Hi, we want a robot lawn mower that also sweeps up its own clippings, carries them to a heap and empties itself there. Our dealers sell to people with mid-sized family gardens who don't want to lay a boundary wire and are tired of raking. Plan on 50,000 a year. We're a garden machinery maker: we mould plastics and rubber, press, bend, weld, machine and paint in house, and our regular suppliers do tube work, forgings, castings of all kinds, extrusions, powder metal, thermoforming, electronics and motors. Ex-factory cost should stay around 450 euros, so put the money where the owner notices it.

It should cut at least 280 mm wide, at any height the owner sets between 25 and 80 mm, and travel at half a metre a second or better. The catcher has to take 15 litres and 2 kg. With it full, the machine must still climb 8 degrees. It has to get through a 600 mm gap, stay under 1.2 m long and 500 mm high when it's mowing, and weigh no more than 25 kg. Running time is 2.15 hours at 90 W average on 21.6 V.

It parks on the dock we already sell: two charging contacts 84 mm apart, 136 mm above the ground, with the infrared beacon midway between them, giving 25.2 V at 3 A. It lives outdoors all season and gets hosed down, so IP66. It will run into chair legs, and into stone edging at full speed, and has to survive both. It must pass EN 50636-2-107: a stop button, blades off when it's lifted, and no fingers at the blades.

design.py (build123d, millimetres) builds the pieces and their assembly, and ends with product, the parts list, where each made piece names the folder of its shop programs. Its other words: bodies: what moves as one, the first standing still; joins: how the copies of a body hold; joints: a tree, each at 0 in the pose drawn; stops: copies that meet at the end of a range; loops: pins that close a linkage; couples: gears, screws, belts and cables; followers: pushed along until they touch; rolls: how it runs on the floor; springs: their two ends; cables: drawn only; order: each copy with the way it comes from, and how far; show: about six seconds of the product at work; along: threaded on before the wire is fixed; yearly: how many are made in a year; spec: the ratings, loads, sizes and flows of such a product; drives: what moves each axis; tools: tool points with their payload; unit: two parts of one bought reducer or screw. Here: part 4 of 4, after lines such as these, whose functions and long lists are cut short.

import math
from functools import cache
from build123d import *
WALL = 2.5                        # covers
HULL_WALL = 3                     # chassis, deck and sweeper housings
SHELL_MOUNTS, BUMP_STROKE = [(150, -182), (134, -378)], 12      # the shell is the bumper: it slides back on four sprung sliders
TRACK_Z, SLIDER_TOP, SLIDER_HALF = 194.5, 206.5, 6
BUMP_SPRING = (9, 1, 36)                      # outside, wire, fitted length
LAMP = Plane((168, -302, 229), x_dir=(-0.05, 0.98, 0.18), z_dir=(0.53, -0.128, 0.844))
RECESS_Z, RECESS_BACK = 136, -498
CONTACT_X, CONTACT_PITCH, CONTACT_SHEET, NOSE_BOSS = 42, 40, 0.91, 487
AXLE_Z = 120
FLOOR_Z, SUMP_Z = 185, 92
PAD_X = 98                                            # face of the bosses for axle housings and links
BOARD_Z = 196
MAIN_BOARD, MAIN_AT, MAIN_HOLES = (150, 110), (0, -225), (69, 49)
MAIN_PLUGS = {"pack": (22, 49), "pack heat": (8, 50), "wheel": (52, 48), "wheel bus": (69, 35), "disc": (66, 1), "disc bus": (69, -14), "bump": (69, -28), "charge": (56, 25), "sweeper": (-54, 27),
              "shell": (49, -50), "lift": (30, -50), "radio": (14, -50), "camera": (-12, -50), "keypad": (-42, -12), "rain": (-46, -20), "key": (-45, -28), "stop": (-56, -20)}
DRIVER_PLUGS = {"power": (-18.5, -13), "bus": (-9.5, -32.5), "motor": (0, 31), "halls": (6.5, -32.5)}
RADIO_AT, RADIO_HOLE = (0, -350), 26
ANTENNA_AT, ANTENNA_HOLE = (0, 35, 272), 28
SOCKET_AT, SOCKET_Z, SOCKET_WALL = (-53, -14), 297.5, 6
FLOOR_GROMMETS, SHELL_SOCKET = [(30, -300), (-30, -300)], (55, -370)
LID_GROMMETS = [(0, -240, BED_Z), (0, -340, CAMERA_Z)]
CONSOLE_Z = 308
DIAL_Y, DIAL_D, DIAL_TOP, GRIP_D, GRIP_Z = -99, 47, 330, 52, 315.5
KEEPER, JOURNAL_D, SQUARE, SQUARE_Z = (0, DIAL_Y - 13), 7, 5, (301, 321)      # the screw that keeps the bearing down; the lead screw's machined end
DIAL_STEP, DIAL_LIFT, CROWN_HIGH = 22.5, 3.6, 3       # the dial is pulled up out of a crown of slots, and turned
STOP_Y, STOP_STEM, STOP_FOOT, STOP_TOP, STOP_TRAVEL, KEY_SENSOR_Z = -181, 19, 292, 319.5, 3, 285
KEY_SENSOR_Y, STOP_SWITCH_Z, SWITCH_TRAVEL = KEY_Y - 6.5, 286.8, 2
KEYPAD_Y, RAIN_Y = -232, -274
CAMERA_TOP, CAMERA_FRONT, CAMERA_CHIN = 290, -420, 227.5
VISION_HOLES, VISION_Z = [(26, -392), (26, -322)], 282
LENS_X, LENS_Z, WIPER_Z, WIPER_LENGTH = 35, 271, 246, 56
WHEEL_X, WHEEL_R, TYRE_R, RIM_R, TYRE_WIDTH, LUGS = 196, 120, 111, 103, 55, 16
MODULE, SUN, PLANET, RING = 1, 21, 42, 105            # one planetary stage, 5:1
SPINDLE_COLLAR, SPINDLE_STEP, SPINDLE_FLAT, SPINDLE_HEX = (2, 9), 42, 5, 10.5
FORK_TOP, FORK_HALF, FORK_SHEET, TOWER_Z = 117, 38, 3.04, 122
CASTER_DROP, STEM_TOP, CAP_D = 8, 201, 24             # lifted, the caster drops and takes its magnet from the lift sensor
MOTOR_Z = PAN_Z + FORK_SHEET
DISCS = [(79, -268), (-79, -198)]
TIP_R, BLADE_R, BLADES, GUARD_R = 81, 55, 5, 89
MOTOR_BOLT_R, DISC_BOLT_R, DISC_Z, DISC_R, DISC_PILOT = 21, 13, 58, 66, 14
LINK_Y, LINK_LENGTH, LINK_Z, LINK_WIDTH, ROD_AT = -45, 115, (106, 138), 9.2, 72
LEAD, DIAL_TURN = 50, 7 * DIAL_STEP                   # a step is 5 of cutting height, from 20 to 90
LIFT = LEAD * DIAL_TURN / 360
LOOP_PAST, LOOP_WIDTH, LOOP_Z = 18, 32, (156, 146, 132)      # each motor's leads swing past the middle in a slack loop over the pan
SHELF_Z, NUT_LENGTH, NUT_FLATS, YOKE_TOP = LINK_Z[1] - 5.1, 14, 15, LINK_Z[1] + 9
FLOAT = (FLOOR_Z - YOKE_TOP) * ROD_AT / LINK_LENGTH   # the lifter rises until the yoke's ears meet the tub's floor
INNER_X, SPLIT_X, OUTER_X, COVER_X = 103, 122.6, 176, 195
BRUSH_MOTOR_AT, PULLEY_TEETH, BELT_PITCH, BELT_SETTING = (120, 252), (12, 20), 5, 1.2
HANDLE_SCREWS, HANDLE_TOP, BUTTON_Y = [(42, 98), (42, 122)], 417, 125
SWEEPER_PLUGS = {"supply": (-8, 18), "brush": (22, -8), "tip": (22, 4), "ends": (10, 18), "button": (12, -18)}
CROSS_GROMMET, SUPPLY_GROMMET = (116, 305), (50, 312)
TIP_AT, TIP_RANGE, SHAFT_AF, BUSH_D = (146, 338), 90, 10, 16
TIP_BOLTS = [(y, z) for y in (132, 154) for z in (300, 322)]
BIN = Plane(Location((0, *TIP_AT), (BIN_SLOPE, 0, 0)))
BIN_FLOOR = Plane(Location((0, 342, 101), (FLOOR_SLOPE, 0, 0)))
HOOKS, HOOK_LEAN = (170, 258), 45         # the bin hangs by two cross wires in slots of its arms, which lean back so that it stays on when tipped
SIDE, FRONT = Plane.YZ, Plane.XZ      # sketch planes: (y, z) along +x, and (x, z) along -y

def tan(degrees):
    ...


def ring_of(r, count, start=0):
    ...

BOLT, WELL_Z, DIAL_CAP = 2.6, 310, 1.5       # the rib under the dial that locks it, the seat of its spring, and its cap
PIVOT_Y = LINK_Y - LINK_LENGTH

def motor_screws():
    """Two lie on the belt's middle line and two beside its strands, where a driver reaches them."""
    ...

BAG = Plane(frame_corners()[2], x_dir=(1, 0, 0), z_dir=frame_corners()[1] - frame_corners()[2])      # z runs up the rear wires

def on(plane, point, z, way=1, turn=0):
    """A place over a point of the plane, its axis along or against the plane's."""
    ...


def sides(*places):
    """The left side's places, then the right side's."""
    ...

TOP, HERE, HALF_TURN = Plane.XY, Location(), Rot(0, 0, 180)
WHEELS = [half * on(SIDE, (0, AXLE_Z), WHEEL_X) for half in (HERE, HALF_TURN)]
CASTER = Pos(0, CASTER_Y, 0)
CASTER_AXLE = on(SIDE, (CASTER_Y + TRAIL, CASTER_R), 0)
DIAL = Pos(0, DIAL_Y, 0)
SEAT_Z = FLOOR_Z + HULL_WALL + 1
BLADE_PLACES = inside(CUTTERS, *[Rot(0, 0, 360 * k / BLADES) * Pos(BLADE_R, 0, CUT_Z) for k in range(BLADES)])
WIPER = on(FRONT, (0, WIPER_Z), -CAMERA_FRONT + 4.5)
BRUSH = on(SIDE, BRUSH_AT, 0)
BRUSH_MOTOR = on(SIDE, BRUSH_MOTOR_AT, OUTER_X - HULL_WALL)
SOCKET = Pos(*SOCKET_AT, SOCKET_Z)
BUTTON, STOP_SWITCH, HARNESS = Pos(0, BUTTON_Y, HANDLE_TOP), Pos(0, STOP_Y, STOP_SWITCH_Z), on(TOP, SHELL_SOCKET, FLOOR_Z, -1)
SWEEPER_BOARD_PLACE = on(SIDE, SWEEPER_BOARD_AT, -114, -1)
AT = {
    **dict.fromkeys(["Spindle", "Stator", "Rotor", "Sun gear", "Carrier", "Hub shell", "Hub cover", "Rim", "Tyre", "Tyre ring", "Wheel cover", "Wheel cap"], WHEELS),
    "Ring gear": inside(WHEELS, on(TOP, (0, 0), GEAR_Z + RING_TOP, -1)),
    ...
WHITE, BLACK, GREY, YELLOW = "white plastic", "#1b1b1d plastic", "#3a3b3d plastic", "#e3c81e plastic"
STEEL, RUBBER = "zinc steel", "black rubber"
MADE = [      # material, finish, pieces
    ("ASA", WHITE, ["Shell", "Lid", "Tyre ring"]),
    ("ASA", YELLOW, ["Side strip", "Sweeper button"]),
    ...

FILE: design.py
# Metric screws without a lock nut carry a locking patch, which also seals the hub's through holes; it isn't drawn
STANDARD = {
    "TAPPING 2.2x6.5": ["Lamp screw", "Camera screw", "Wiper screw"],
    "TAPPING 2.9x6.5": ["Keeper screw"],
    "TAPPING 2.9x9.5": ["Board screw", "Key sensor screw", "Antenna screw", "Vision screw", "Sweeper board screw"],
    "TAPPING 3.5x9.5": ["Lid clip screw", "Nose screw", "Stop screw"],
    "TAPPING 3.5x13": ["Lid screw", "Tail screw", "Console screw", "Sink screw", "Disc screw", "Brush arm screw", "Belt cover screw", "Hood screw"],
    "TAPPING 3.5x16": ["Housing screw", "Fork screw"],
    "TAPPING 4.2x16": ["Handle screw", "Nose weight screw"], "TAPPING 4.2x32": ["Mount screw", "Bridge screw", "Pillar screw"],
    "ISO4762 M4x10": ["Hub screw"], "ISO4762 M4x12": ["Bay screw"], "ISO4762 M4x14": ["Rim screw"], "ISO4762 M5x20": ["Rod screw"], "ISO4762 M5x25": ["Clamp screw"], "ISO4762 M6x14": ["Axle screw"],
    "ISO7380 M4x8": ["Wheel cover screw"], "ISO7380 M4x10": ["Tip motor screw", "Floor screw"], "ISO7380 M4x12": ["Motor screw"], "ISO7380 M5x14": ["Yoke screw"],
    "ISO7045 M3x8": ["Dial screw"], "ISO7045 M3x10": ["Brush motor screw"],
    "ISO10511 M4": ["Floor nut"], "ISO7040 M5": ["Yoke nut"], "ISO7040 M6": ["Pivot nut"], "ISO7040 M8": ["Fork nut"],
    "ISO7089 M4": ["Stop washer"],
    "INSERT M4x6": ["Blade insert"], "INSERT M4x8": ["Bay insert"], "INSERT M5x10": ["Clamp insert"], "INSERT M6x10": ["Side insert"],
    "DIN6799 6": ["Lead screw clip"], "DIN6799 7": ["Pin clip"], "DIN6799 8": ["Stem clip"],
    "MAGNET 6x3": ["Magnet"], "ORING 5x1": ["Wiper seal"], "ORING 118x1.5": ["Hub seal"],
}
X, Y, Z = Vector(1, 0, 0), Vector(0, 1, 0), Vector(0, 0, 1)


def thread(d, pitch, z0, z1, at=(0, 0), male=False):
    return {"male": male, "d": d, "pitch": pitch, "from": [*at, z0], "to": [*at, z1]}


def buy(name, material, finish, grams, *threads):
    return {"bought": name, "material": material, "finish": finish, "grams": grams, **({"threads": list(threads)} if threads else {})}


HUB_MOTOR = "frameless brushless outrunner motor 80 mm 24 V 60 W with three Hall sensors and thermistor"
CUTTING_MOTOR = "sealed brushless motor 56 mm 24 V 44 W 2800 rpm with three Hall sensors, 8 mm shaft in two 608 bearings"
LEAD_SCREW = "high-helix lead screw 10 x 50 with machined end and polymer nut"
WIPER_SERVO = "micro servo 5 V 0.2 N m"
BRUSH_GEARMOTOR = "geared DC motor 37 mm 24 V 35 W 500 rpm"
TIP_GEARMOTOR = "DC motor with self-locking worm gear, 24 V 25 W 10 N m, with hexagon bore and two Hall end sensors"
PUSH_SWITCH = "sealed momentary push switch 12 mm 24 V 2 A"
STOP_CONTACT = "sealed momentary push switch 12 mm 24 V 2 A, normally closed"
HALL_SENSOR = "potted unipolar Hall sensor module 5 V, its 50 mA output on above 18 mT and off below 12"
SEALED_BEARINGS = [(6000, 19, ["Hub", "Brush"]), (6001, 22, ["Cover"]), (607, 7.5, ["Lead"]), (6801, 6, ["Rotor"])]      # size, grams, places
UNITS = {
    **{f"{name} bearing {ring}": buy(f"sealed ball bearing {size}-2RS", "steel", "steel", round(grams * part, 1))
       for size, grams, names in SEALED_BEARINGS for name in names for ring, part in (("inner", 0.3), ("outer", 0.7))},
    "Stator": buy(HUB_MOTOR, "steel", "copper", 360), "Rotor": buy(HUB_MOTOR, "steel", "steel", 260),
    "Cutting motor": buy(CUTTING_MOTOR, "aluminium", "black paint", 540, *[thread(4, 0.7, 0, 9, p) for p in ring_of(MOTOR_BOLT_R, 3, 90)]),
    "Cutting shaft": buy(CUTTING_MOTOR, "steel", "steel", 26, thread(4, 0.7, 64 - MOTOR_Z, -10)),
    "Lead screw": buy(LEAD_SCREW, "stainless steel", "stainless steel", 90, thread(3, 0.5, SQUARE_Z[1], SQUARE_Z[1] - 9)), "Lead nut": buy(LEAD_SCREW, "acetal", "white plastic", 3),
    "Servo": buy(WIPER_SERVO, "plastic", BLACK, 12), "Servo output": buy(WIPER_SERVO, "acetal", BLACK, 1),
    "Brush motor": buy(BRUSH_GEARMOTOR, "steel", "steel", 260, *[thread(3, 0.5, 0, -6, p) for p in motor_screws()]),
    "Brush motor shaft": buy(BRUSH_GEARMOTOR, "steel", "steel", 8),
    "Tip motor": buy(TIP_GEARMOTOR, "zinc", "steel", 450, *[thread(4, 0.7, -INNER_X - HULL_WALL, -INNER_X - HULL_WALL - 9, p) for p in TIP_BOLTS]),
    "Tip output": buy(TIP_GEARMOTOR, "steel", "steel", 28),
    "Switch": buy(PUSH_SWITCH, "plastic", BLACK, 5, thread(12, 0.75, 0, -10, male=True)), "Switch plunger": buy(PUSH_SWITCH, "plastic", BLACK, 1),
    "Stop switch": buy(STOP_CONTACT, "plastic", BLACK, 5, thread(12, 0.75, 0, -10, male=True)), "Stop plunger": buy(STOP_CONTACT, "plastic", BLACK, 1),
    **dict.fromkeys(["Switch nut", "Stop nut"], buy("panel nut M12 x 0.75", "brass", "nickel", 1, thread(12, 0.75, 0, 2))),
    "Battery pack": buy("lithium-ion pack 21.6 V 5 Ah, six 21700 cells, with protection board and thermistor", "plastic", "#27496d plastic", 520),
    "Pack pad": buy("self-adhesive sponge pad 40 x 60 x 7", "foam", "#555555 foam", 2),
    "Radio": buy("RTK receiver module with correction radio, 4G, Wi-Fi and Bluetooth, 5 V 3 W", "FR4", "steel", 25),
    "Antenna": buy("multi-band satellite patch antenna on its ground plane", "FR4", "#c8b89a plastic", 65),
    "Pack plug": buy("XT30 (2+2) plug, 30 A, with two signal pins", "plastic", YELLOW, 2),
    **dict.fromkeys(["Hall sensor", "Bump sensor", "Lift sensor"], buy(HALL_SENSOR, "FR4", "#1d5c34 plastic", 2)),
    "Vision computer": buy("vision computer module 5 V 5 W", "FR4", "#1d5c34 plastic", 45),
    "Stereo module": buy("stereo camera module 70 mm base, 5 V 1 W", "FR4", "#4a4d55 plastic", 20),
    "Sky camera": buy("sealed camera module 12 mm, 5 V 0.5 W", "plastic", BLACK, 6),
    "Camera glass": buy("toughened cover glass 95 x 31 x 2", "glass", "clear", 14),
    "Wiper blade": buy("rubber wiper strip 39 mm", "rubber EPDM", RUBBER, 0.2),
    "Keypad": buy("self-adhesive membrane keypad with four keys", "PET", "#2e2f33 plastic", 5),
    "Rain sensor": buy("rain sensor with two stainless pins", "plastic", "#707274 plastic", 4),
    "Dock receiver": buy("infrared receiver module 5 V behind its filter", "PC", "#101012 plastic", 2),
    "Socket": buy("sealed panel socket M16, 6 poles, 30 V 5 A", "plastic", BLACK, 12, thread(16, 1, 0, -14, male=True), thread(16, 1, 2, 9, male=True)),
    "Shell socket": buy("sealed panel socket M16, 8 poles, 30 V 5 A", "plastic", BLACK, 12, thread(16, 1, 0, -14, male=True), thread(16, 1, 2, 9, male=True)),
    **dict.fromkeys(["Socket nut", "Shell socket nut"], buy("panel nut M16 x 1", "brass", "nickel", 3, thread(16, 1, 0, 3))),
    "Shell plug": buy("keyed straight plug M16, 8 poles, 30 V 5 A", "plastic", BLACK, 20, thread(16, 1, 2.5, 9)),
    "Plug": buy("keyed angled plug M16, 6 poles, 30 V 5 A", "plastic", BLACK, 25, thread(16, 1, 2.5, 9)),
    "Vent": buy("membrane vent M12 x 1.5", "plastic", BLACK, 2, thread(12, 1.5, 0, -9, male=True)),
    "Vent nut": buy("lock nut M12 x 1.5", "plastic", BLACK, 1, thread(12, 1.5, 0, 4)),
    "Wire bush": buy("push-in rubber grommet 4.2 x 5", "rubber EPDM", RUBBER, 0.1),
    "Caster bush": buy("flanged polymer plain bearing 8 x 10 x 7", "acetal", GREY, 0.4),
    "Stem bush": buy("flanged polymer plain bearing 10 x 12 x 10", "acetal", GREY, 0.6),
    "Stem cap": buy("rubber end cap 24 x 17", "rubber EPDM", RUBBER, 3),
    **{name: buy(f"self-adhesive closed-cell sponge strip {size}", "foam", "#555555 foam", grams)
       for name, size, grams in (("Lid seal", "3 x 5", 5), ("Camera seal", "1.7 x 1.5", 0.6), ("Side seal", "2 x 3", 1))},
    **dict.fromkeys(["Console washer", "Tail washer", "Sink washer", "Housing washer"], buy("nylon seal washer 3.5 x 7.2 x 1", "PA6", "white plastic", 0.04)),
    "Lip seal": buy("shaft seal 12 x 22 x 4", "rubber NBR", RUBBER, 2),
    "Lead screw seal": buy("shaft seal 7 x 16 x 7", "rubber NBR", RUBBER, 2),
    "Lid grommet": buy("rubber grommet 8 x 12 x 2.5", "rubber EPDM", RUBBER, 0.6),
    "Sweeper grommet": buy("rubber grommet 8 x 12 x 3", "rubber EPDM", RUBBER, 0.6), "Tub grommet": buy("split rubber grommet 8 x 20 x 3", "rubber EPDM", RUBBER, 2.5),
    "Keeper washer": buy("wide washer ISO 7093 M3", "steel", STEEL, 0.35),
    **dict.fromkeys(["Mount washer", "Nose weight washer"], buy("wide washer ISO 7093 M5", "steel", STEEL, 1.4)), "Dial washer": buy("fender washer 3.2 x 12 x 1", "steel", STEEL, 0.8),
    "Bag clip": buy("sew-on clip profile for 6 mm wire, 28 long", "PP", BLACK, 0.6),
    **dict.fromkeys(["Chassis pivot", "Deck pivot"], buy("shoulder screw ISO 7379 8 x 10, M6", "steel", STEEL, 11, thread(6, 1, -10, -21, male=True))),
    **dict.fromkeys(["Lid clip", "Floor clip"], buy("half saddle clip 6 mm", "steel", "black paint", 2)),
    "Hand screw": buy("knurled thumb screw M5 x 25", "steel", BLACK, 7, thread(5, 0.8, 0, -25, male=True)),
    "Side thumb screw": buy("knurled thumb screw M4 x 16", "steel", BLACK, 5, thread(4, 0.7, 0, -16, male=True)),
    "Bristle strip": buy("nylon strip brush 326 x 86 on a steel back", "steel", BLACK, 110),
    "Motor pulley": buy("toothed pulley HTD 5M, 12 teeth, two flanges, 6 mm bore with flat", "aluminium", "aluminium", 6),
    "Brush pulley": buy("toothed pulley HTD 5M, 20 teeth, no flanges, 10 mm bore", "aluminium", "aluminium", 18),
    "Belt": buy("toothed belt HTD 440-5M-9", "rubber CR", RUBBER, 15),
}


def copies(*names):
    """A piece's name stands for all of its copies."""
    return [c for name in names for c in ([name] if name[0] == "@" or name[-1].isdigit() else [f"{name}-{k + 1}" for k in range(len(AT.get(name, [HERE])))])]


def share(k, *names, of=2):
    """The k-th part of each piece's copies: left or right, first or second."""
    return [c for name in names for every in [copies(name)] for c in every[k * len(every) // of:(k + 1) * len(every) // of]]


def joined(kind, firsts, seconds):
    """Each of the first copies with its share of the second."""
    a, b = copies(firsts), copies(seconds)
    return [[c, b[k * len(b) // len(a)], kind] for k, c in enumerate(a)]


def xyz(v):
    return [round(c, 3) + 0 for c in Vector(v)]


def joint(name, kind, parent, place, axis=None, **more):
    """A joint that moves the body of its own name."""
    return {"name": name, "type": kind, "on": parent, "moves": name, "at": xyz(place.position), "axis": xyz(axis or Plane(place).z_dir), **more}


def put(way, *names, travel=40):
    return {"put": copies(*names), "from": xyz(way), "travel": travel}


def fit(*names, way=1, travel=30, then=None):
    """Steps for screws and the like, each along its own axis; then is the move that brings them before their holes."""
    steps = {}
    for copy in copies(*names):
        name, number = copy.rsplit("-", 1)
        axis = Plane(AT[name][int(number) - 1]).z_dir * way
        step = {"put": [], "path": [xyz(axis * travel), xyz(then)]} if then else put(axis, travel=travel)
        steps.setdefault(tuple(xyz(axis)), step)["put"].append(copy)
    return list(steps.values())


def inward(name, *moves):
    """Steps for what is fitted inside the bin: off its seat, away from the frame, then the moves."""
    return [{"put": [copy], "path": [xyz(Plane(at).z_dir * 12), [-math.copysign(20, at.position.X), 0, 0], *map(xyz, moves)]} for copy, at in zip(copies(name), AT[name])]


def first(*names):
    return {"put": copies(*names)}


def group(name, way, travel, *steps):
    """What is built aside, and the step that brings it in."""
    return [{"group": name, "steps": list(steps)}, put(way, "@" + name, travel=travel)]


def bearing(name, k=0):
    return f"{name} bearing inner-{k + 1}", f"{name} bearing outer-{k + 1}"


HANDS = list(enumerate(("left", "right")))


def drive_wheel_order(k, hand):
    """The housing is bolted on bare; the finished wheel's plugs then go through it to the driver, while the tub is open."""
    out, own = X * (1 - 2 * k), lambda *names: share(k, *names)
    upper, lower = sorted(own("Clamp plate"), key=lambda c: -AT["Clamp plate"][int(c[-1]) - 1].position.Z)
    return [*group(f"{hand} axle", out, 40, first(*own("Axle housing")), *fit(*own("Clamp insert"), travel=40)), *fit(*own("Axle screw"), travel=90), put(-Z, upper),
            {"group": f"{hand} drive", "steps": [
                first(*own("Spindle")), *fit(*own("Wire bush"), travel=10), put(out, *own("Stator"), travel=60),
                *group(f"{hand} rotor set", out, 50, first(*own("Rotor")), put(out, *own("Sun gear")), put(-out, *bearing("Rotor", 2 * k + 1)), put(-out, *bearing("Rotor", 2 * k))),
                *group(f"{hand} planet set", out, 40, first(*own("Carrier")), put(-out, *own("Planet gear")), put(-out, *own("Planet pin"))),
                *group(f"{hand} hub", out, 70, first(*own("Hub shell")), put(-out, *bearing("Hub", k), travel=60), put(-out, *own("Ring gear"), travel=60)),
                *group(f"{hand} hub end", -out, 70, first(*own("Hub cover")), put(out, *own("Lip seal", "Hub seal")), put(out, *bearing("Cover", k))),
                put(-out, *own("Rim"), travel=120), *fit(*own("Rim screw")), put(out, *own("Tyre"), travel=70), put(out, *own("Tyre ring")), put(out, *own("Wheel cover")),
                *fit(*own("Wheel cover screw")), put(out, *own("Wheel cap"))]},
            {"put": [f"@{hand} drive"], "path": [[0, 0, -2], xyz(out * 60)]}, put(-Z, lower), *fit(*own("Clamp screw"))]


def disc_order(k):
    own = lambda *names: share(k, *names)
    return [put(Z, *own("Cutting motor", "Cutting shaft")), *fit(*own("Motor screw")), put(-Z, *own("Disc hub")), *fit(*own("Hub screw")),
            *group(f"disc set {k + 1}", -Z, 30, first(*own("Disc")), *fit(*own("Blade insert")), put(-Z, *own("Blade")), *fit(*own("Blade screw"))), *fit(*own("Disc screw"))]


def sweeper_side_order(k, hand, *more):
    out, own, name = X * (1 - 2 * k), lambda *names: share(k, *names), hand.title()
    return [put(out, *own("Side seal"), travel=60),
            *group(f"{hand} side", out, 90, first(f"{name} housing"), put(out, f"{name} brush arm"), *fit(*own("Brush arm screw")), put(-out, *bearing("Brush", k)),
                   put(out, *own("Clip fork")), *fit(*own("Fork screw")), *more), *fit(*own("Housing washer"), travel=60), *fit(*own("Housing screw"), travel=60)]


ORDER = [
    first("Tub"), *fit("Side insert", "Bay insert", "Tub grommet", travel=14), put(Z, "Vent"), put(-Z, "Vent nut"),
    put(-Z, "Shell socket"), put(Z, "Shell socket nut"), *fit("Stem bush"), put(-Z, "Pack pad", travel=90), put(Z, *bearing("Lead")), put(Z, "Keeper washer"), *fit("Keeper screw"),
    *[step for k in (1, 2) for step in group(f"pack {k}", -Z, 90, first(f"Battery pack-{k}"), put(Z, f"Pack plug-{k}"))],
    *group("bay lid", -Z, 40, first("Battery cover"), put(Z, "Bay gasket")), *fit("Bay screw"),
    *group("height set", -Z, 260, first("Lead screw", "Lead nut"), put(Z, "Lifter", travel=260)),
    put(-X, "Lead screw clip", travel=15),
    {"group": "deck set", "steps": [first("Deck"), put(Z, "Deck yoke"), *fit("Yoke screw"), *fit("Yoke nut"), *disc_order(0), *disc_order(1),
                                    put(X, *share(0, "Link")), put(-X, *share(1, "Link")), *fit("Deck pivot"), *fit("Pivot nut"), put(Z, "Cross rod"), *fit("Rod screw")]},
    {"put": ["@deck set"], "path": [[0, -16, 0], [0, 0, -130]]}, *fit("Chassis pivot"),
    *group("caster set", -Z, 90, first("Caster fork"), put(Z, "Caster stem"), put(-Z, "Fork nut"),
           *group("caster roller", -Z, 80, first("Caster hub"), *fit("Caster bush"), put(X, "Caster tyre", travel=80)), put(X, "Caster pin", travel=100), put(-Y, "Pin clip", travel=15)),
    put(-X, "Stem clip", travel=15), put(Z, "Magnet-3"), put(Z, "Stem cap"),
    put(Z, "Nose weight", travel=80), put(Z, "Nose weight washer"), *fit("Nose weight screw"),
    put(Z, "Main board", "Driver board", "Radio", "Bump sensor", "Lift sensor", travel=80), *fit("Board screw"),
    *[step for k, hand in HANDS for step in drive_wheel_order(k, hand)],
    put(Z, "Lid seal", travel=140),
    {"group": "lid set", "steps": [
        first("Lid"), *fit("Lid grommet", travel=14), put(-Z, "Antenna"), *fit("Antenna screw"), put(Z, "Socket"), put(-Z, "Socket nut"), put(Z, "Hall sensor"), *fit("Key sensor screw"),
        put(Z, "Lead screw seal"), put(Z, "Stop switch", "Stop plunger"), put(-Z, "Stop nut"),
        *group("console set", Z, 60, first("Console"), put(Z, "Keypad", "Rain sensor", "Stop spring"), put(Z, "Stop button"), put(-Z, "Stop washer"), *fit("Stop screw")),
        *group("camera set", Z, 40, first("Camera housing"), put(Z, "Camera seal"),
               *group("camera front", -Y, 50, first("Camera face"), put(-Y, "Camera glass"), put(Y, "Stereo module", "Wiper seal"), put(Y, "Servo", "Servo output"), *fit("Camera screw"),
                      *group("wiper set", -Y, 20, first("Wiper arm"), put(Y, "Wiper blade")), *fit("Wiper screw")),
               *group("camera top", Z, 50, first("Heat sink"), put(-Z, "Sky camera"), put(-Z, "Vision computer"), *fit("Vision screw")), *fit("Sink washer", travel=60), *fit("Sink screw", travel=60)),
        *fit("Console washer"), *fit("Console screw")]},
    put(Z, "@lid set", travel=140), *fit("Tail washer", travel=100), *fit("Tail screw", travel=100), *fit("Lid screw", travel=16),
    put(Z, "Dial"), put(Z, "Dial spring"), put(Z, "Dial washer"), *fit("Dial screw"), put(Z, "Dial cap"), put(Z, "Dial grip"),
    put(Z, "Bump spring"), put(Z, "Slider"),
    *group("shell set", Z, 280, first("Shell"), put(-Z, "Magnet-1", "Magnet-2"), *fit("Side strip", way=-1),
           *[put(Plane(place).z_dir, f"{hand} {name}") for hand, place in zip(("Left", "Right"), sides(LAMP.location)) for name in ("lens", "bezel")],
           *fit("Lamp board", way=-1, travel=15), *fit("Lamp screw", travel=15),
           *group("nose set", -Y, 160, first("Fascia"), put(-Y, "Left pad", "Right pad", travel=100)), put(Y, "Contact", "Dock receiver"), put(Y, "Nose clamp", travel=50), *fit("Nose screw")),
    put(-Z, "Mount washer", travel=15), *fit("Mount screw", travel=40), put(-Z, "Shell plug"),
    *group("sweeper", Z, 200,
           first("Right inner housing"), put(-X, "Tip motor", "Tip output", travel=60), *fit("Tip motor screw"), put(-X, "Sweeper board"), *fit("Sweeper board screw"),
           *fit("Sweeper grommet-2", "Sweeper grommet-3", travel=14), put(X, "Tip shaft"),
           *group("arm set", X, 230, first("Bin arm-2"), put(X, "Arm tube"), put(X, "Bin arm-1")), put(X, "Shaft bush"),
           put(X, "Left inner housing"), *fit("Sweeper grommet-1", travel=14),
           *sweeper_side_order(0, "left", put(-X, "Brush motor", "Brush motor shaft", travel=80), *fit("Brush motor screw")),
           put(-Z, "Hood", travel=130), *fit(*share(0, "Hood screw")),
           *group("brush set", -X, 40, first("Brush core"), put(X, "Bristle strip", travel=340), *fit("Brush stub")),
           *sweeper_side_order(1, "right"), *fit(*share(1, "Hood screw")),
           put(X, "Motor pulley", "Brush pulley"),
           {"put": ["Belt-1"], "in_place": "wound"},      # hooked on the motor's pulley, and slid onto the brush's with the motor set back
           put(X, "Left belt cover"), put(-X, "Right belt cover"), *fit("Belt cover screw"),
           *group("bridge set", Z, 60, first("Bridge"),
                  *group("handle set", Z, 30, first("Sweeper handle"), put(Z, "Switch", "Switch plunger"), put(-Z, "Switch nut", travel=70), put(Z, "Sweeper button")),
                  *fit("Handle screw"), *fit("Pillar screw", travel=40)),
           *fit("Bridge screw", travel=40)),
    {"group": "bin set", "steps": [
        first("Bin frame-1"), put(-X, "Cross wire"), put(-X, "Bin frame-2"), put(X, *share(0, "Bag clip"), travel=12), put(-X, *share(1, "Bag clip"), travel=12),
        put(BAG.y_dir, "Bag", travel=330), *group("bin top", BIN.z_dir, 50, first("Bin lid"), put(-BIN.y_dir, "Bin handle", travel=140)),
        *inward("Lid clip", -BIN.z_dir * 300), *fit("Lid clip screw", travel=300),
        put(-BIN_FLOOR.z_dir, "Bin floor", travel=140), *inward("Floor clip", Z * 150, -Y * 400), *fit("Floor screw"), *inward("Floor nut", Z * 150, -Y * 400)]},
    {"put": ["@bin set"], "path": [xyz((BIN.y_dir * tan(HOOK_LEAN) + BIN.z_dir) * 14), xyz(BIN.y_dir * 320)]},
    put(Z, "Plug"), *group("key set", Z, 40, first("Safety key"), put(-Y, "Magnet-4")), put(Z, "Counterweight", travel=70), *fit("Hand screw", "Side thumb screw"),
]


def cable(d, *corners, to=("chassis", 0)):
    """A lead from corner to corner, bent on 3.3 diameters; to: the body that carries its last points, and how many."""
    points = [Vector(c) for c in corners]
    ways = [(b - a).normalized() for a, b in zip(points, points[1:])]
    through = [(points[0], ways[0])]
    for p, a, b in zip(points[1:], ways, ways[1:]):
        setback = max(3.3 * d * tan(a.get_angle(b) / 2), d)
        through += [(p - a * setback, a), (p + b * setback, b)]
    through.append((points[-1], ways[-1]))
    return {"d": d, "finish": RUBBER, "through": [[to[0] if k >= len(through) - to[1] else "chassis", xyz(p), xyz(way)] for k, (p, way) in enumerate(through)]}


def rise(place, plug, z):
    """From a plug on a board straight up to z."""
    p = (place * Pos(*plug[:2], 1.6)).position
    return [p, Vector(p.X, p.Y, z)]


def main(name, z, side=1, pin=0):
    x, y = MAIN_PLUGS[name]
    return rise(Pos(*MAIN_AT, BOARD_Z), (side * x + pin, y), z)


def driver(k, name, z, pin=0):
    x, y = DRIVER_PLUGS[name]
    return rise(AT["Driver board"][k], (x + pin, y), z)


def sweeper(name, x):
    p = (SWEEPER_BOARD_PLACE * Pos(*SWEEPER_PLUGS[name], 1.6)).position
    return [p, Vector(x, p.Y, p.Z)]


def drop(grommet_at, offset, *heights):
    """Straight through a grommet, beside its middle."""
    return [(grommet_at[0] + offset[0], grommet_at[1] + offset[1], z) for z in heights]


def wheel_leads(k):
    """Three phase wires and the loom of six to the Hall sensors and the thermistor, through the hollow spindle."""
    side, hub = 1 - 2 * k, WHEEL_X + sum(SPINDLE_COLLAR) / 2
    leads = [(1.7, "motor", 3.96 * side, (1.3, -1.2), 202, 1), (1.7, "motor", 0, (-0.3, -0.4), 205, 1), (1.7, "motor", -3.96 * side, (1.2, 0.5), 208, 1), (2.4, "halls", 0, (-0.6, 1.4), 211, -1)]
    return [cable(d, *driver(k, plug, z, pin), (side * (69 + v), u, z), (side * (69 + v), u, AXLE_Z + v), (side * (hub + v * up / 2), u, AXLE_Z + v), (side * (hub + v * up / 2), u / 2, AXLE_Z + 20 * up))
            for d, plug, pin, (u, v), z, up in leads]


def side_cables(k):
    side, hole, lamp = 1 - 2 * k, FLOOR_GROMMETS[k], AT["Lamp board"][k]
    contact, motor = Vector(CONTACT_X * side, RECESS_BACK + WALL + CONTACT_SHEET, RECESS_Z), Vector(*DISCS[k], MOTOR_Z + 30) - X * (28 * side)
    turn, (high, middle, low) = -side * LOOP_PAST, LOOP_Z
    loop, lower = [Vector(turn, motor.Y - LOOP_WIDTH, middle), Vector(turn, motor.Y, low), Vector(0, motor.Y, low)], Z * 6
    to_disc = [cable(3.4, *driver(2 + k, "motor", 236), (side * 27, -270, 236), (side * 28.6, -288, 214), *drop(hole, (-side * 1.4, 0), 203, high), *loop),
               cable(2.4, *driver(2 + k, "halls", 228), (side * 36, -272, 228), (side * 32, -290, 212), *drop(hole, (side * 2, 0), 204, high - lower.Z), *[p - lower for p in loop])]
    for lead, end in zip(to_disc, (motor, motor - lower)):
        lead["through"].append(["deck", xyz(end), [side, 0, 0]])
    pack, outlet = (AT["Pack plug"][k] * Pos(0, 0, 8)).position, HARNESS_OUTLET + X * (2 * side)
    return [cable(4, pack, (pack.X, pack.Y, 253), *main("pack", 253, side)[::-1]),      # long enough to unplug the pack under the mower
            cable(1.6, pack - X * (6 * side), (pack.X - 6 * side, pack.Y, 247), *main("pack heat", 247, side)[::-1]),
            cable(4, *main("wheel", 241, side), *driver(k, "power", 241)[::-1]), cable(2.5, *main("wheel bus", 247, side), *driver(k, "bus", 247)[::-1]), *wheel_leads(k),
            cable(3, *main("disc", 221, side), *driver(2 + k, "power", 221)[::-1]), cable(2.5, *main("disc bus", 216, side), *driver(2 + k, "bus", 216)[::-1]), *to_disc,
            cable(2, *main("bump", 212, side), *[(AT["Bump sensor"][k] * Pos(0, y, 0.8)).position for y in (16, 4)]),
            # the shell's harness; its leads to the contacts end in soldered tabs
            cable(1.8, outlet, outlet - Z * 16, (70, -440, 128), (contact.X, -470, RECESS_Z), contact, to=("bumper", 3)),
            *[cable(1.4, outlet + Y * (2.5 + v), outlet + (0, 2.5 + v, -12), (side * 20 + 30, v - 340, 140), (side * 135, v - 335, 172), *[(lamp * Pos(0, 0, z)).position + Y * v for z in (-25, 0)],
                    to=("bumper", 3)) for v in (-0.8, 0.8)]]


BED, CAMERA_WAY = LID_GROMMETS
PLUG_OUTLET, HARNESS_OUTLET, VISION_UNDER = (SOCKET * Pos(-26, 0, 43)).position, (HARNESS * Pos(0, 0, 40)).position, VISION_Z - 1.6

CABLES = [
    *side_cables(0), *side_cables(1),
    cable(3, *main("charge", 211), *drop(SHELL_SOCKET, (-2, 0), 211, FLOOR_Z + 14)), cable(2.2, *main("shell", 208), *drop(SHELL_SOCKET, (2, 2), 208, FLOOR_Z + 14)),
    cable(1.8, HARNESS_OUTLET - Y * 2.5, HARNESS_OUTLET + (0, -2.5, -10), (62, -440, 133), (0, -476, RECESS_Z), AT["Contact"][0].position - X * CONTACT_X, to=("bumper", 3)),
    cable(2, *main("lift", 210), *[(AT["Lift sensor"][0] * Pos(0, y, 0.8)).position for y in (20, 4)]),
    cable(2, *main("keypad", 240), *drop(BED, (0, 2), 240, 280), (0, KEYPAD_Y, 294), (0, KEYPAD_Y, CONSOLE_Z)),
    cable(1.5, *main("rain", 244), *drop(BED, (-1.5, -1.5), 244, 280), (0, RAIN_Y, 286), (0, RAIN_Y, CONSOLE_Z - 6)),
    cable(2, *main("key", 232), *drop(BED, (1.8, -1), 232, 273), (0, KEY_SENSOR_Y - 2, 273), (0, KEY_SENSOR_Y - 2, KEY_SENSOR_Z)),
    cable(2, *main("stop", 226), *drop((0, STOP_Y), (0, 0), 226, STOP_SWITCH_Z - 16)),
    cable(2.6, *main("camera", 207), *drop(CAMERA_WAY, (0, 0), 207, VISION_UNDER - 4)),
    cable(1.5, (8, -385, VISION_UNDER), (8, -385, LENS_Z), (8, CAMERA_FRONT + 10.6, LENS_Z)),
    cable(1.5, (-6, -380, VISION_UNDER), (-6, -380, WIPER_Z), (-6, CAMERA_FRONT + 24, WIPER_Z)),
    cable(1.5, (0, -344, VISION_Z), (0, -344, 300)),
    *[cable(1.6, *main("radio", 207, pin=u), *rise(Pos(*RADIO_AT, BOARD_Z), (12 + u, 25), 207)[::-1]) for u in (-1, 1)],
    cable(1.8, *rise(Pos(*RADIO_AT, BOARD_Z), (-12, 25), 212), (-18, -284, 212), (-18, -268, 252), (-14, 0, 252), (0, ANTENNA_AT[1], 252), Vector(ANTENNA_AT) - Z * 1.6),
    cable(4, *main("sweeper", 250), (*SOCKET_AT, 250), (*SOCKET_AT, SOCKET_Z - 14)),
    cable(4.5, PLUG_OUTLET, PLUG_OUTLET - X * 16, PLUG_OUTLET + (-16, 0, -33), (-62, *SUPPLY_GROMMET), (-150, *SUPPLY_GROMMET), *sweeper("supply", -150)[::-1]),
    cable(3, *sweeper("brush", -138), *[(x, CROSS_GROMMET[0] + 1.5, CROSS_GROMMET[1] - 1 + 36 * up) for x, up in ((-138, 0), (-78, 0), (-78, 1), (78, 1), (78, 0), (125, 0))],
          (125, BRUSH_MOTOR_AT[0], BRUSH_MOTOR_AT[1] + 17.5)),
    cable(2.5, *sweeper("tip", -152), (-152, TIP_AT[0] - 3, 262), (-141.5, TIP_AT[0] - 3, 262)),
    cable(2, *sweeper("ends", -156), (-156, TIP_AT[0], 312), (-142, TIP_AT[0], 312)),
    cable(2, *sweeper("button", -126), *[(x, CROSS_GROMMET[0] - 2, CROSS_GROMMET[1] + 1.5) for x in (-126, -79)], (-79, 112, 333), (0, 110, 333), (0, 110, 372),
          (0, BUTTON_Y, 386), (0, BUTTON_Y, HANDLE_TOP - 16)),
]

product = {
    "name": "Twin-disc robotic lawn mower with self-emptying sweeper",
    "yearly": 50000,
    "pieces": {**{name: {"folder": name.lower().replace(" ", "_"), "material": material, "finish": finish} for material, finish, names in MADE for name in names},
               **{name: {"bought": size} for size, names in STANDARD.items() for name in names}, **UNITS},
    "bodies": {
        "chassis": copies("Tub"),      # with the sweeper, which is latched on
        "bumper": copies("Shell", "Fascia", "Left pad", "Right pad", "Nose clamp", "Contact", "Dock receiver", "Nose screw", "Side strip", "Left bezel", "Right bezel", "Left lens", "Right lens",
                         "Lamp board", "Lamp screw", "Magnet-1", "Magnet-2", "Slider", "Mount washer", "Mount screw"),
        **{f"{hand} wheel": share(k, "Hub shell", "Hub cover", "Hub bearing outer", "Cover bearing outer", "Lip seal", "Hub seal", "Ring gear", "Rim", "Rim screw", "Tyre", "Tyre ring",
                                  "Wheel cover", "Wheel cover screw", "Wheel cap") for k, hand in HANDS},
        **{f"{hand} rotor": share(k, "Rotor", "Sun gear", "Rotor bearing outer") for k, hand in HANDS},
        **{f"planet {k + 1}": [c] for k, c in enumerate(copies("Planet gear"))},
        "caster": copies("Caster stem", "Magnet-3", "Stem clip", "Caster fork", "Fork nut", "Caster pin", "Pin clip"),
        "caster wheel": copies("Caster hub", "Caster bush", "Caster tyre"),
        "height dial": copies("Lead screw", "Lead screw clip", "Lead bearing inner", "Dial washer", "Dial screw"),
        "dial lift": copies("Dial", "Dial cap", "Dial grip"),
        "lead nut": copies("Lead nut"),
        "deck float": copies("Lifter"),
        "deck lift": copies("Link-2", "Link-4", "Cross rod", "Rod screw"),
        "left link": ["Link-1"], "right link": ["Link-3"],
        "deck": copies("Deck", "Deck yoke", "Yoke screw", "Yoke nut", "Deck pivot", "Pivot nut", "Cutting motor", "Motor screw"),
        **{f"{hand} disc": share(k, "Cutting shaft", "Disc hub", "Hub screw", "Disc", "Disc screw", "Blade insert", "Blade screw") for k, hand in HANDS},
        **{f"blade {k + 1}": [c] for k, c in enumerate(copies("Blade"))},
        "stop button": copies("Stop button", "Stop washer", "Stop screw"),
        "stop switch": copies("Stop plunger"),
        "wiper": copies("Servo output", "Wiper arm", "Wiper blade", "Wiper screw"),
        "brush": copies("Brush core", "Brush stub", "Bristle strip", "Brush bearing inner", "Brush pulley"),
        "brush motor": copies("Brush motor shaft", "Motor pulley"),
        "sweeper button": copies("Sweeper button", "Switch plunger"),
        "bin": copies("Tip output", "Tip shaft", "Shaft bush", "Bin arm", "Arm tube", "Bin lid", "Bin handle", "Bin frame", "Cross wire", "Lid clip", "Lid clip screw", "Bag", "Bag clip", "Bin floor",
                      "Floor clip", "Floor screw", "Floor nut"),
    },
    "joins": [
        *[j for a, b in [("Side insert", "Tub"), ("Bay insert", "Tub"), ("Clamp insert", "Axle housing"), ("Stem bush", "Tub"), ("Stem cap", "Tub"), ("Lead bearing outer", "Tub"), ("Blade insert", "Disc"),
                         ("Stator", "Spindle"), ("Wire bush", "Spindle"), ("Rotor bearing inner", "Spindle"), ("Rotor bearing outer", "Rotor"), ("Sun gear", "Rotor"), ("Planet pin", "Carrier"),
                         ("Ring gear", "Hub shell"), ("Hub bearing outer", "Hub shell"), ("Cover bearing outer", "Hub cover"), ("Lip seal", "Hub cover"), ("Wheel cap", "Wheel cover"),
                         ("Tyre", "Rim"), ("Caster tyre", "Caster hub"), ("Caster bush", "Caster hub"),
                         ("Pack plug", "Battery pack"),
                         ("Dial cap", "Dial"), ("Dial grip", "Dial"), ("Lead screw seal", "Lid"), ("Wiper blade", "Wiper arm"),
                         ("Brush stub", "Brush core"), ("Brush bearing outer-1", "Left brush arm"), ("Brush bearing outer-2", "Right brush arm"),
                         ("Motor pulley", "Brush motor shaft"), ("Brush pulley", "Brush stub-1")] for j in joined("press", a, b)],
        *[j for a, b in [("Left lens", "Shell"), ("Right lens", "Shell"), ("Left bezel", "Shell"), ("Right bezel", "Shell"), ("Keypad", "Console"), ("Rain sensor", "Console"),
                         ("Camera face", "Camera housing"), ("Camera glass", "Camera face"), ("Sky camera", "Heat sink"), ("Bay gasket", "Battery cover"),
                         ("Left pad", "Fascia"), ("Right pad", "Fascia"), ("Magnet-1", "Shell"), ("Magnet-2", "Shell"), ("Magnet-3", "Caster stem"),
                         ("Pack pad", "Tub"), ("Side seal-1", "Left inner housing"), ("Side seal-2", "Right inner housing"),
                         ("Magnet-4", "Safety key"), ("Fascia", "Shell"), ("Lid seal", "Tub"), ("Camera seal", "Camera housing"), ("Sweeper button", "Switch plunger")] for j in joined("glue", a, b)],
        *joined("weld", "Side strip", "Shell"), *joined("snap", "Clip fork", "Axle housing"), *joined("snap", "Safety key", "Console"),
        *[j for frame in copies("Bin frame") for j in joined("weld", "Cross wire", frame)],
        *joined("weld", "Bin arm", "Arm tube"),      # TIG, with both arms on a hexagon mandrel
        *joined("clamp", "Floor clip", "Bin frame"), *joined("snap", "Bag clip", "Bin frame"), *joined("sew", "Bag clip", "Bag"),
        *[[wire, arm, "rests"] for wire in share(0, "Cross wire") for arm in copies("Bin arm")],
        *[[clip, wire, "clamp"] for k, wire in enumerate(copies("Bin frame", "Bin handle", "Bin handle")) for clip in share(k, "Lid clip", of=4)],
    ],
    "joints": [
        *[joint(f"{hand} {name}", "hinge", "chassis", WHEELS[k], -X) for k, hand in HANDS for name in ("wheel", "rotor")],
        *[joint(f"planet {k + 1}", "hinge", "chassis", place, -X) for k, place in enumerate(AT["Planet gear"])],
        joint("bumper", "slide", "chassis", Pos(0, SHELL_MOUNTS[0][1], TRACK_Z), Y, range=[0, BUMP_STROKE]),
        joint("caster", "turn-slide", "chassis", CASTER * Pos(0, 0, TOWER_Z), range=[-CASTER_DROP, 0]),
        joint("caster wheel", "hinge", "caster", CASTER_AXLE, -X),
        joint("height dial", "hinge", "chassis", DIAL * Pos(0, 0, SEAT_Z), range=[-DIAL_TURN, DIAL_TURN], after={"dial lift": DIAL_LIFT}, holds_by=["Dial-1", "Console-1"]),
        joint("dial lift", "slide", "height dial", DIAL * Pos(0, 0, WELL_Z), range=[0, DIAL_LIFT]),
        joint("lead nut", "slide", "chassis", DIAL * Pos(0, 0, SHELF_Z - 10), range=[-LIFT, LIFT]),
        joint("deck float", "slide", "lead nut", DIAL * Pos(0, 0, SHELF_Z - 10), range=[0, FLOAT]),      # at the middle cut; the yoke meets the tub later at a lower one and sooner at a higher one
        joint("deck lift", "hinge", "chassis", AT["Link"][1], -X),
        joint("deck", "hinge", "deck lift", Pos(0, PIVOT_Y, LINK_Z[1]), -X),
        *[joint(f"{hand} link", "hinge", "chassis", AT["Link"][2 * k], -X) for k, hand in HANDS],
        *[joint(f"{hand} disc", "hinge", "deck", AT["Cutting motor"][k]) for k, hand in HANDS],
        *[joint(f"blade {k + 1}", "hinge", f"{HANDS[k // BLADES][1]} disc", place) for k, place in enumerate(BLADE_PLACES)],
        joint("stop button", "slide", "chassis", Pos(0, STOP_Y, STOP_TOP), range=[-STOP_TRAVEL, 0]),
        joint("stop switch", "slide", "chassis", STOP_SWITCH, range=[-SWITCH_TRAVEL, 0], holds_by=["Stop plunger-1", "Stop switch-1"]),
        joint("wiper", "hinge", "chassis", WIPER, range=[0, 165]),
        joint("brush", "hinge", "chassis", BRUSH), joint("brush motor", "hinge", "chassis", BRUSH_MOTOR),
        joint("sweeper button", "slide", "chassis", BUTTON, range=[-SWITCH_TRAVEL, 0], holds_by=["Switch plunger-1", "Switch-1"]),
        joint("bin", "hinge", "chassis", on(SIDE, TIP_AT, 0), range=[0, TIP_RANGE]),
    ],
    "loops": [{"between": [f"{hand} link", "deck"], "at": [(1 - 2 * k) * (PAD_X + 5), PIVOT_Y, LINK_Z[0]], "axis": [1, 0, 0]} for k, hand in HANDS]
    + [{"between": ["deck float", "deck lift"], "type": "slot", "along": [0, 1, 0], "at": [0, LINK_Y - ROD_AT, LINK_Z[1]], "axis": [1, 0, 0]}],
    "stops": [{"joint": "deck float", "at": 0, "between": ["Lifter-1", "Lead nut-1"]}, {"joint": "deck float", "at": FLOAT, "between": ["Deck yoke-1", "Tub-1"]},
              {"joint": "caster.slide", "at": -CASTER_DROP, "between": ["Stem clip-1", "Stem bush-2"]},
              {"joint": "caster.slide", "at": 0, "between": ["Caster stem-1", "Stem bush-1"]}, {"joint": "bin", "at": 0, "between": ["Bin arm-1", "Hood-1"]},
              *[{"joint": "bumper", "at": at, "between": ["Slider-1", "Tub-1"]} for at in (0, BUMP_STROKE)]],
    "couples": [
        *[{"follows": f"planet {3 * k + n}", "drive": f"{hand} wheel", "ratio": RING / PLANET, "between": [f"Planet gear-{3 * k + n}", f"Ring gear-{k + 1}"]} for k, hand in HANDS for n in (1, 2, 3)],
        *[{"follows": f"{hand} rotor", "drive": f"planet {3 * k + 1}", "ratio": -PLANET / SUN, "between": [f"Sun gear-{k + 1}", f"Planet gear-{3 * k + 1}"]} for k, hand in HANDS],
        {"follows": "lead nut", "drive": "height dial", "ratio": -LEAD / 360, "between": ["Lead nut-1", "Lead screw-1"], "unit": True},
        {"follows": "brush motor", "drive": "brush", "between": ["Motor pulley-1", "Brush pulley-1"], "belt": "Belt-1"},
    ],
    "followers": [{"joint": "stop switch", "between": ["Stop plunger-1", "Stop button-1"], "toward": 1}, {"joint": "deck float", "between": ["Lifter-1", "Lead nut-1"], "toward": -1}],
    "springs": [{"copy": "Stop spring-1", "from": ["chassis", [0, STOP_Y, CONSOLE_Z - 4]], "to": ["stop button", [0, STOP_Y, STOP_TOP - 2]]},
                {"copy": "Dial spring-1", "from": ["dial lift", [0, DIAL_Y, WELL_Z]], "to": ["height dial", [0, DIAL_Y, SQUARE_Z[1]]]},
                *[{"copy": f"Bump spring-{k + 1}", "from": ["bumper", xyz(at.position)], "to": ["chassis", xyz(at.position + Y * BUMP_SPRING[2])]} for k, at in enumerate(AT["Bump spring"])]],
    "drives": [
        *[{"joint": f"{hand} wheel", "by": share(k, "Stator", "Rotor"), "rated": 5, "peak": 10, "speed": 288} for k, hand in HANDS],
        *[{"joint": f"{hand} disc", "by": share(k, "Cutting motor", "Cutting shaft"), "rated": 0.15, "peak": 0.45, "speed": 16800} for k, hand in HANDS],
        {"joint": "brush", "by": copies("Brush motor", "Brush motor shaft"), "rated": 1, "peak": 2, "speed": 1800},
        {"joint": "bin", "by": copies("Tip motor", "Tip output"), "rated": 10, "peak": 16, "speed": 30, "brake": True},
        {"joint": "wiper", "by": copies("Servo", "Servo output"), "rated": 0.08, "peak": 0.2, "speed": 300},
    ],
    "tools": [{"on": "Bin floor-1", "at": xyz(BIN_FLOOR.from_local_coords((0, 50, 60))), "payload_kg": 2}],
    "rolls": {"along": [0, -1, 0], "wheels": [["left wheel", "Tyre-1"], ["right wheel", "Tyre-2"], ["caster wheel", "Caster tyre-1"]]},
    # Rails, all from the main board:
    #   VBAT 21.6 V, 30 A: each pack behind its own 20 A fuse and transistors whose diodes keep one from charging the other; then a shunt for the gauge.
    #   The nose contacts charge at 25.2 V, 3 A through a diode, whose leakage a resistor drains; the controller reads each pack's voltage and thermistor, and shuts its transistors when it is full, hot or cold.
    #   VM 21.6 V, 16 A (wheels and sweeper) and VB 21.6 V, 16 A (discs): VBAT behind the relays K1 and K2; the controller reads both rails back.
    #   Stop line: 5 V through the key's Hall sensor (on while the key is in) and the stop button's contact (closed until it is pressed).
    #   It holds both relays in series with the controller's outputs, and the lift sensor's line holds K2 as well: a broken lead cuts like the button.
    #   5 V, 3 A from a step-down converter, and 3.3 V, 0.3 A from that. The power key or the dock starts it, and the controller holds it on until it switches itself off.
    #   Each driver board makes its own 3.3 V, for its controller and its Hall sensors.
    # Wheel and disc motors (limited to 6 A) and their Hall sensors: a driver board each behind a 7 A fuse, with a power and a bus cable. Its relay drops out
    #   with K1 or K2 and shorts the motor, which stops the discs and, with no power at all, slows the wheels to a creep. The discs' cables hang in a loop to the floating deck.
    # Brush and tipping motors (limited to 2.9 A), the bin's end sensors and the sweeper's button: the sweeper board, fed through a 5 A fuse, socket and plug.
    # Stereo camera, sky camera and wiper servo: the vision computer, on the camera cable. Antenna: coaxial cable to the radio, on the radio cable.
    # Bump, lift and key sensors, stop switch, keypad and rain sensor: a lead each to the main board. Contacts, dock receiver and lamps: the shell's harness, through its plug.
    # Leads are sealed with silicone in all their grommets and in the spindles; the silicone, the lamp boards' clear potting and most plugs aren't drawn
    "cables": CABLES,
    "order": ORDER,
    "show": [{"move": {"dial lift": DIAL_LIFT}, "seconds": 0.3}, {"move": {"height dial": 4 * DIAL_STEP, "wiper": 160}, "seconds": 0.8}, {"move": {"dial lift": 0, "wiper": 0}, "seconds": 0.5},
             {"move": {"roll": 600, "left disc": 2160, "right disc": -2160, "brush": -1440}, "seconds": 2.5, "steady": True},
             {"move": {"bumper": BUMP_STROKE}, "seconds": 0.2}, {"move": {"bumper": 0, "bin": TIP_RANGE}, "seconds": 1.5}, {"move": {"bin": 0}, "seconds": 1.3}],
    "spec": {"grams": 22700, "size": [None, 519, None], "volts": 21.6, "watts": 90, "ip": 66, "run_hours": 2.15},
}
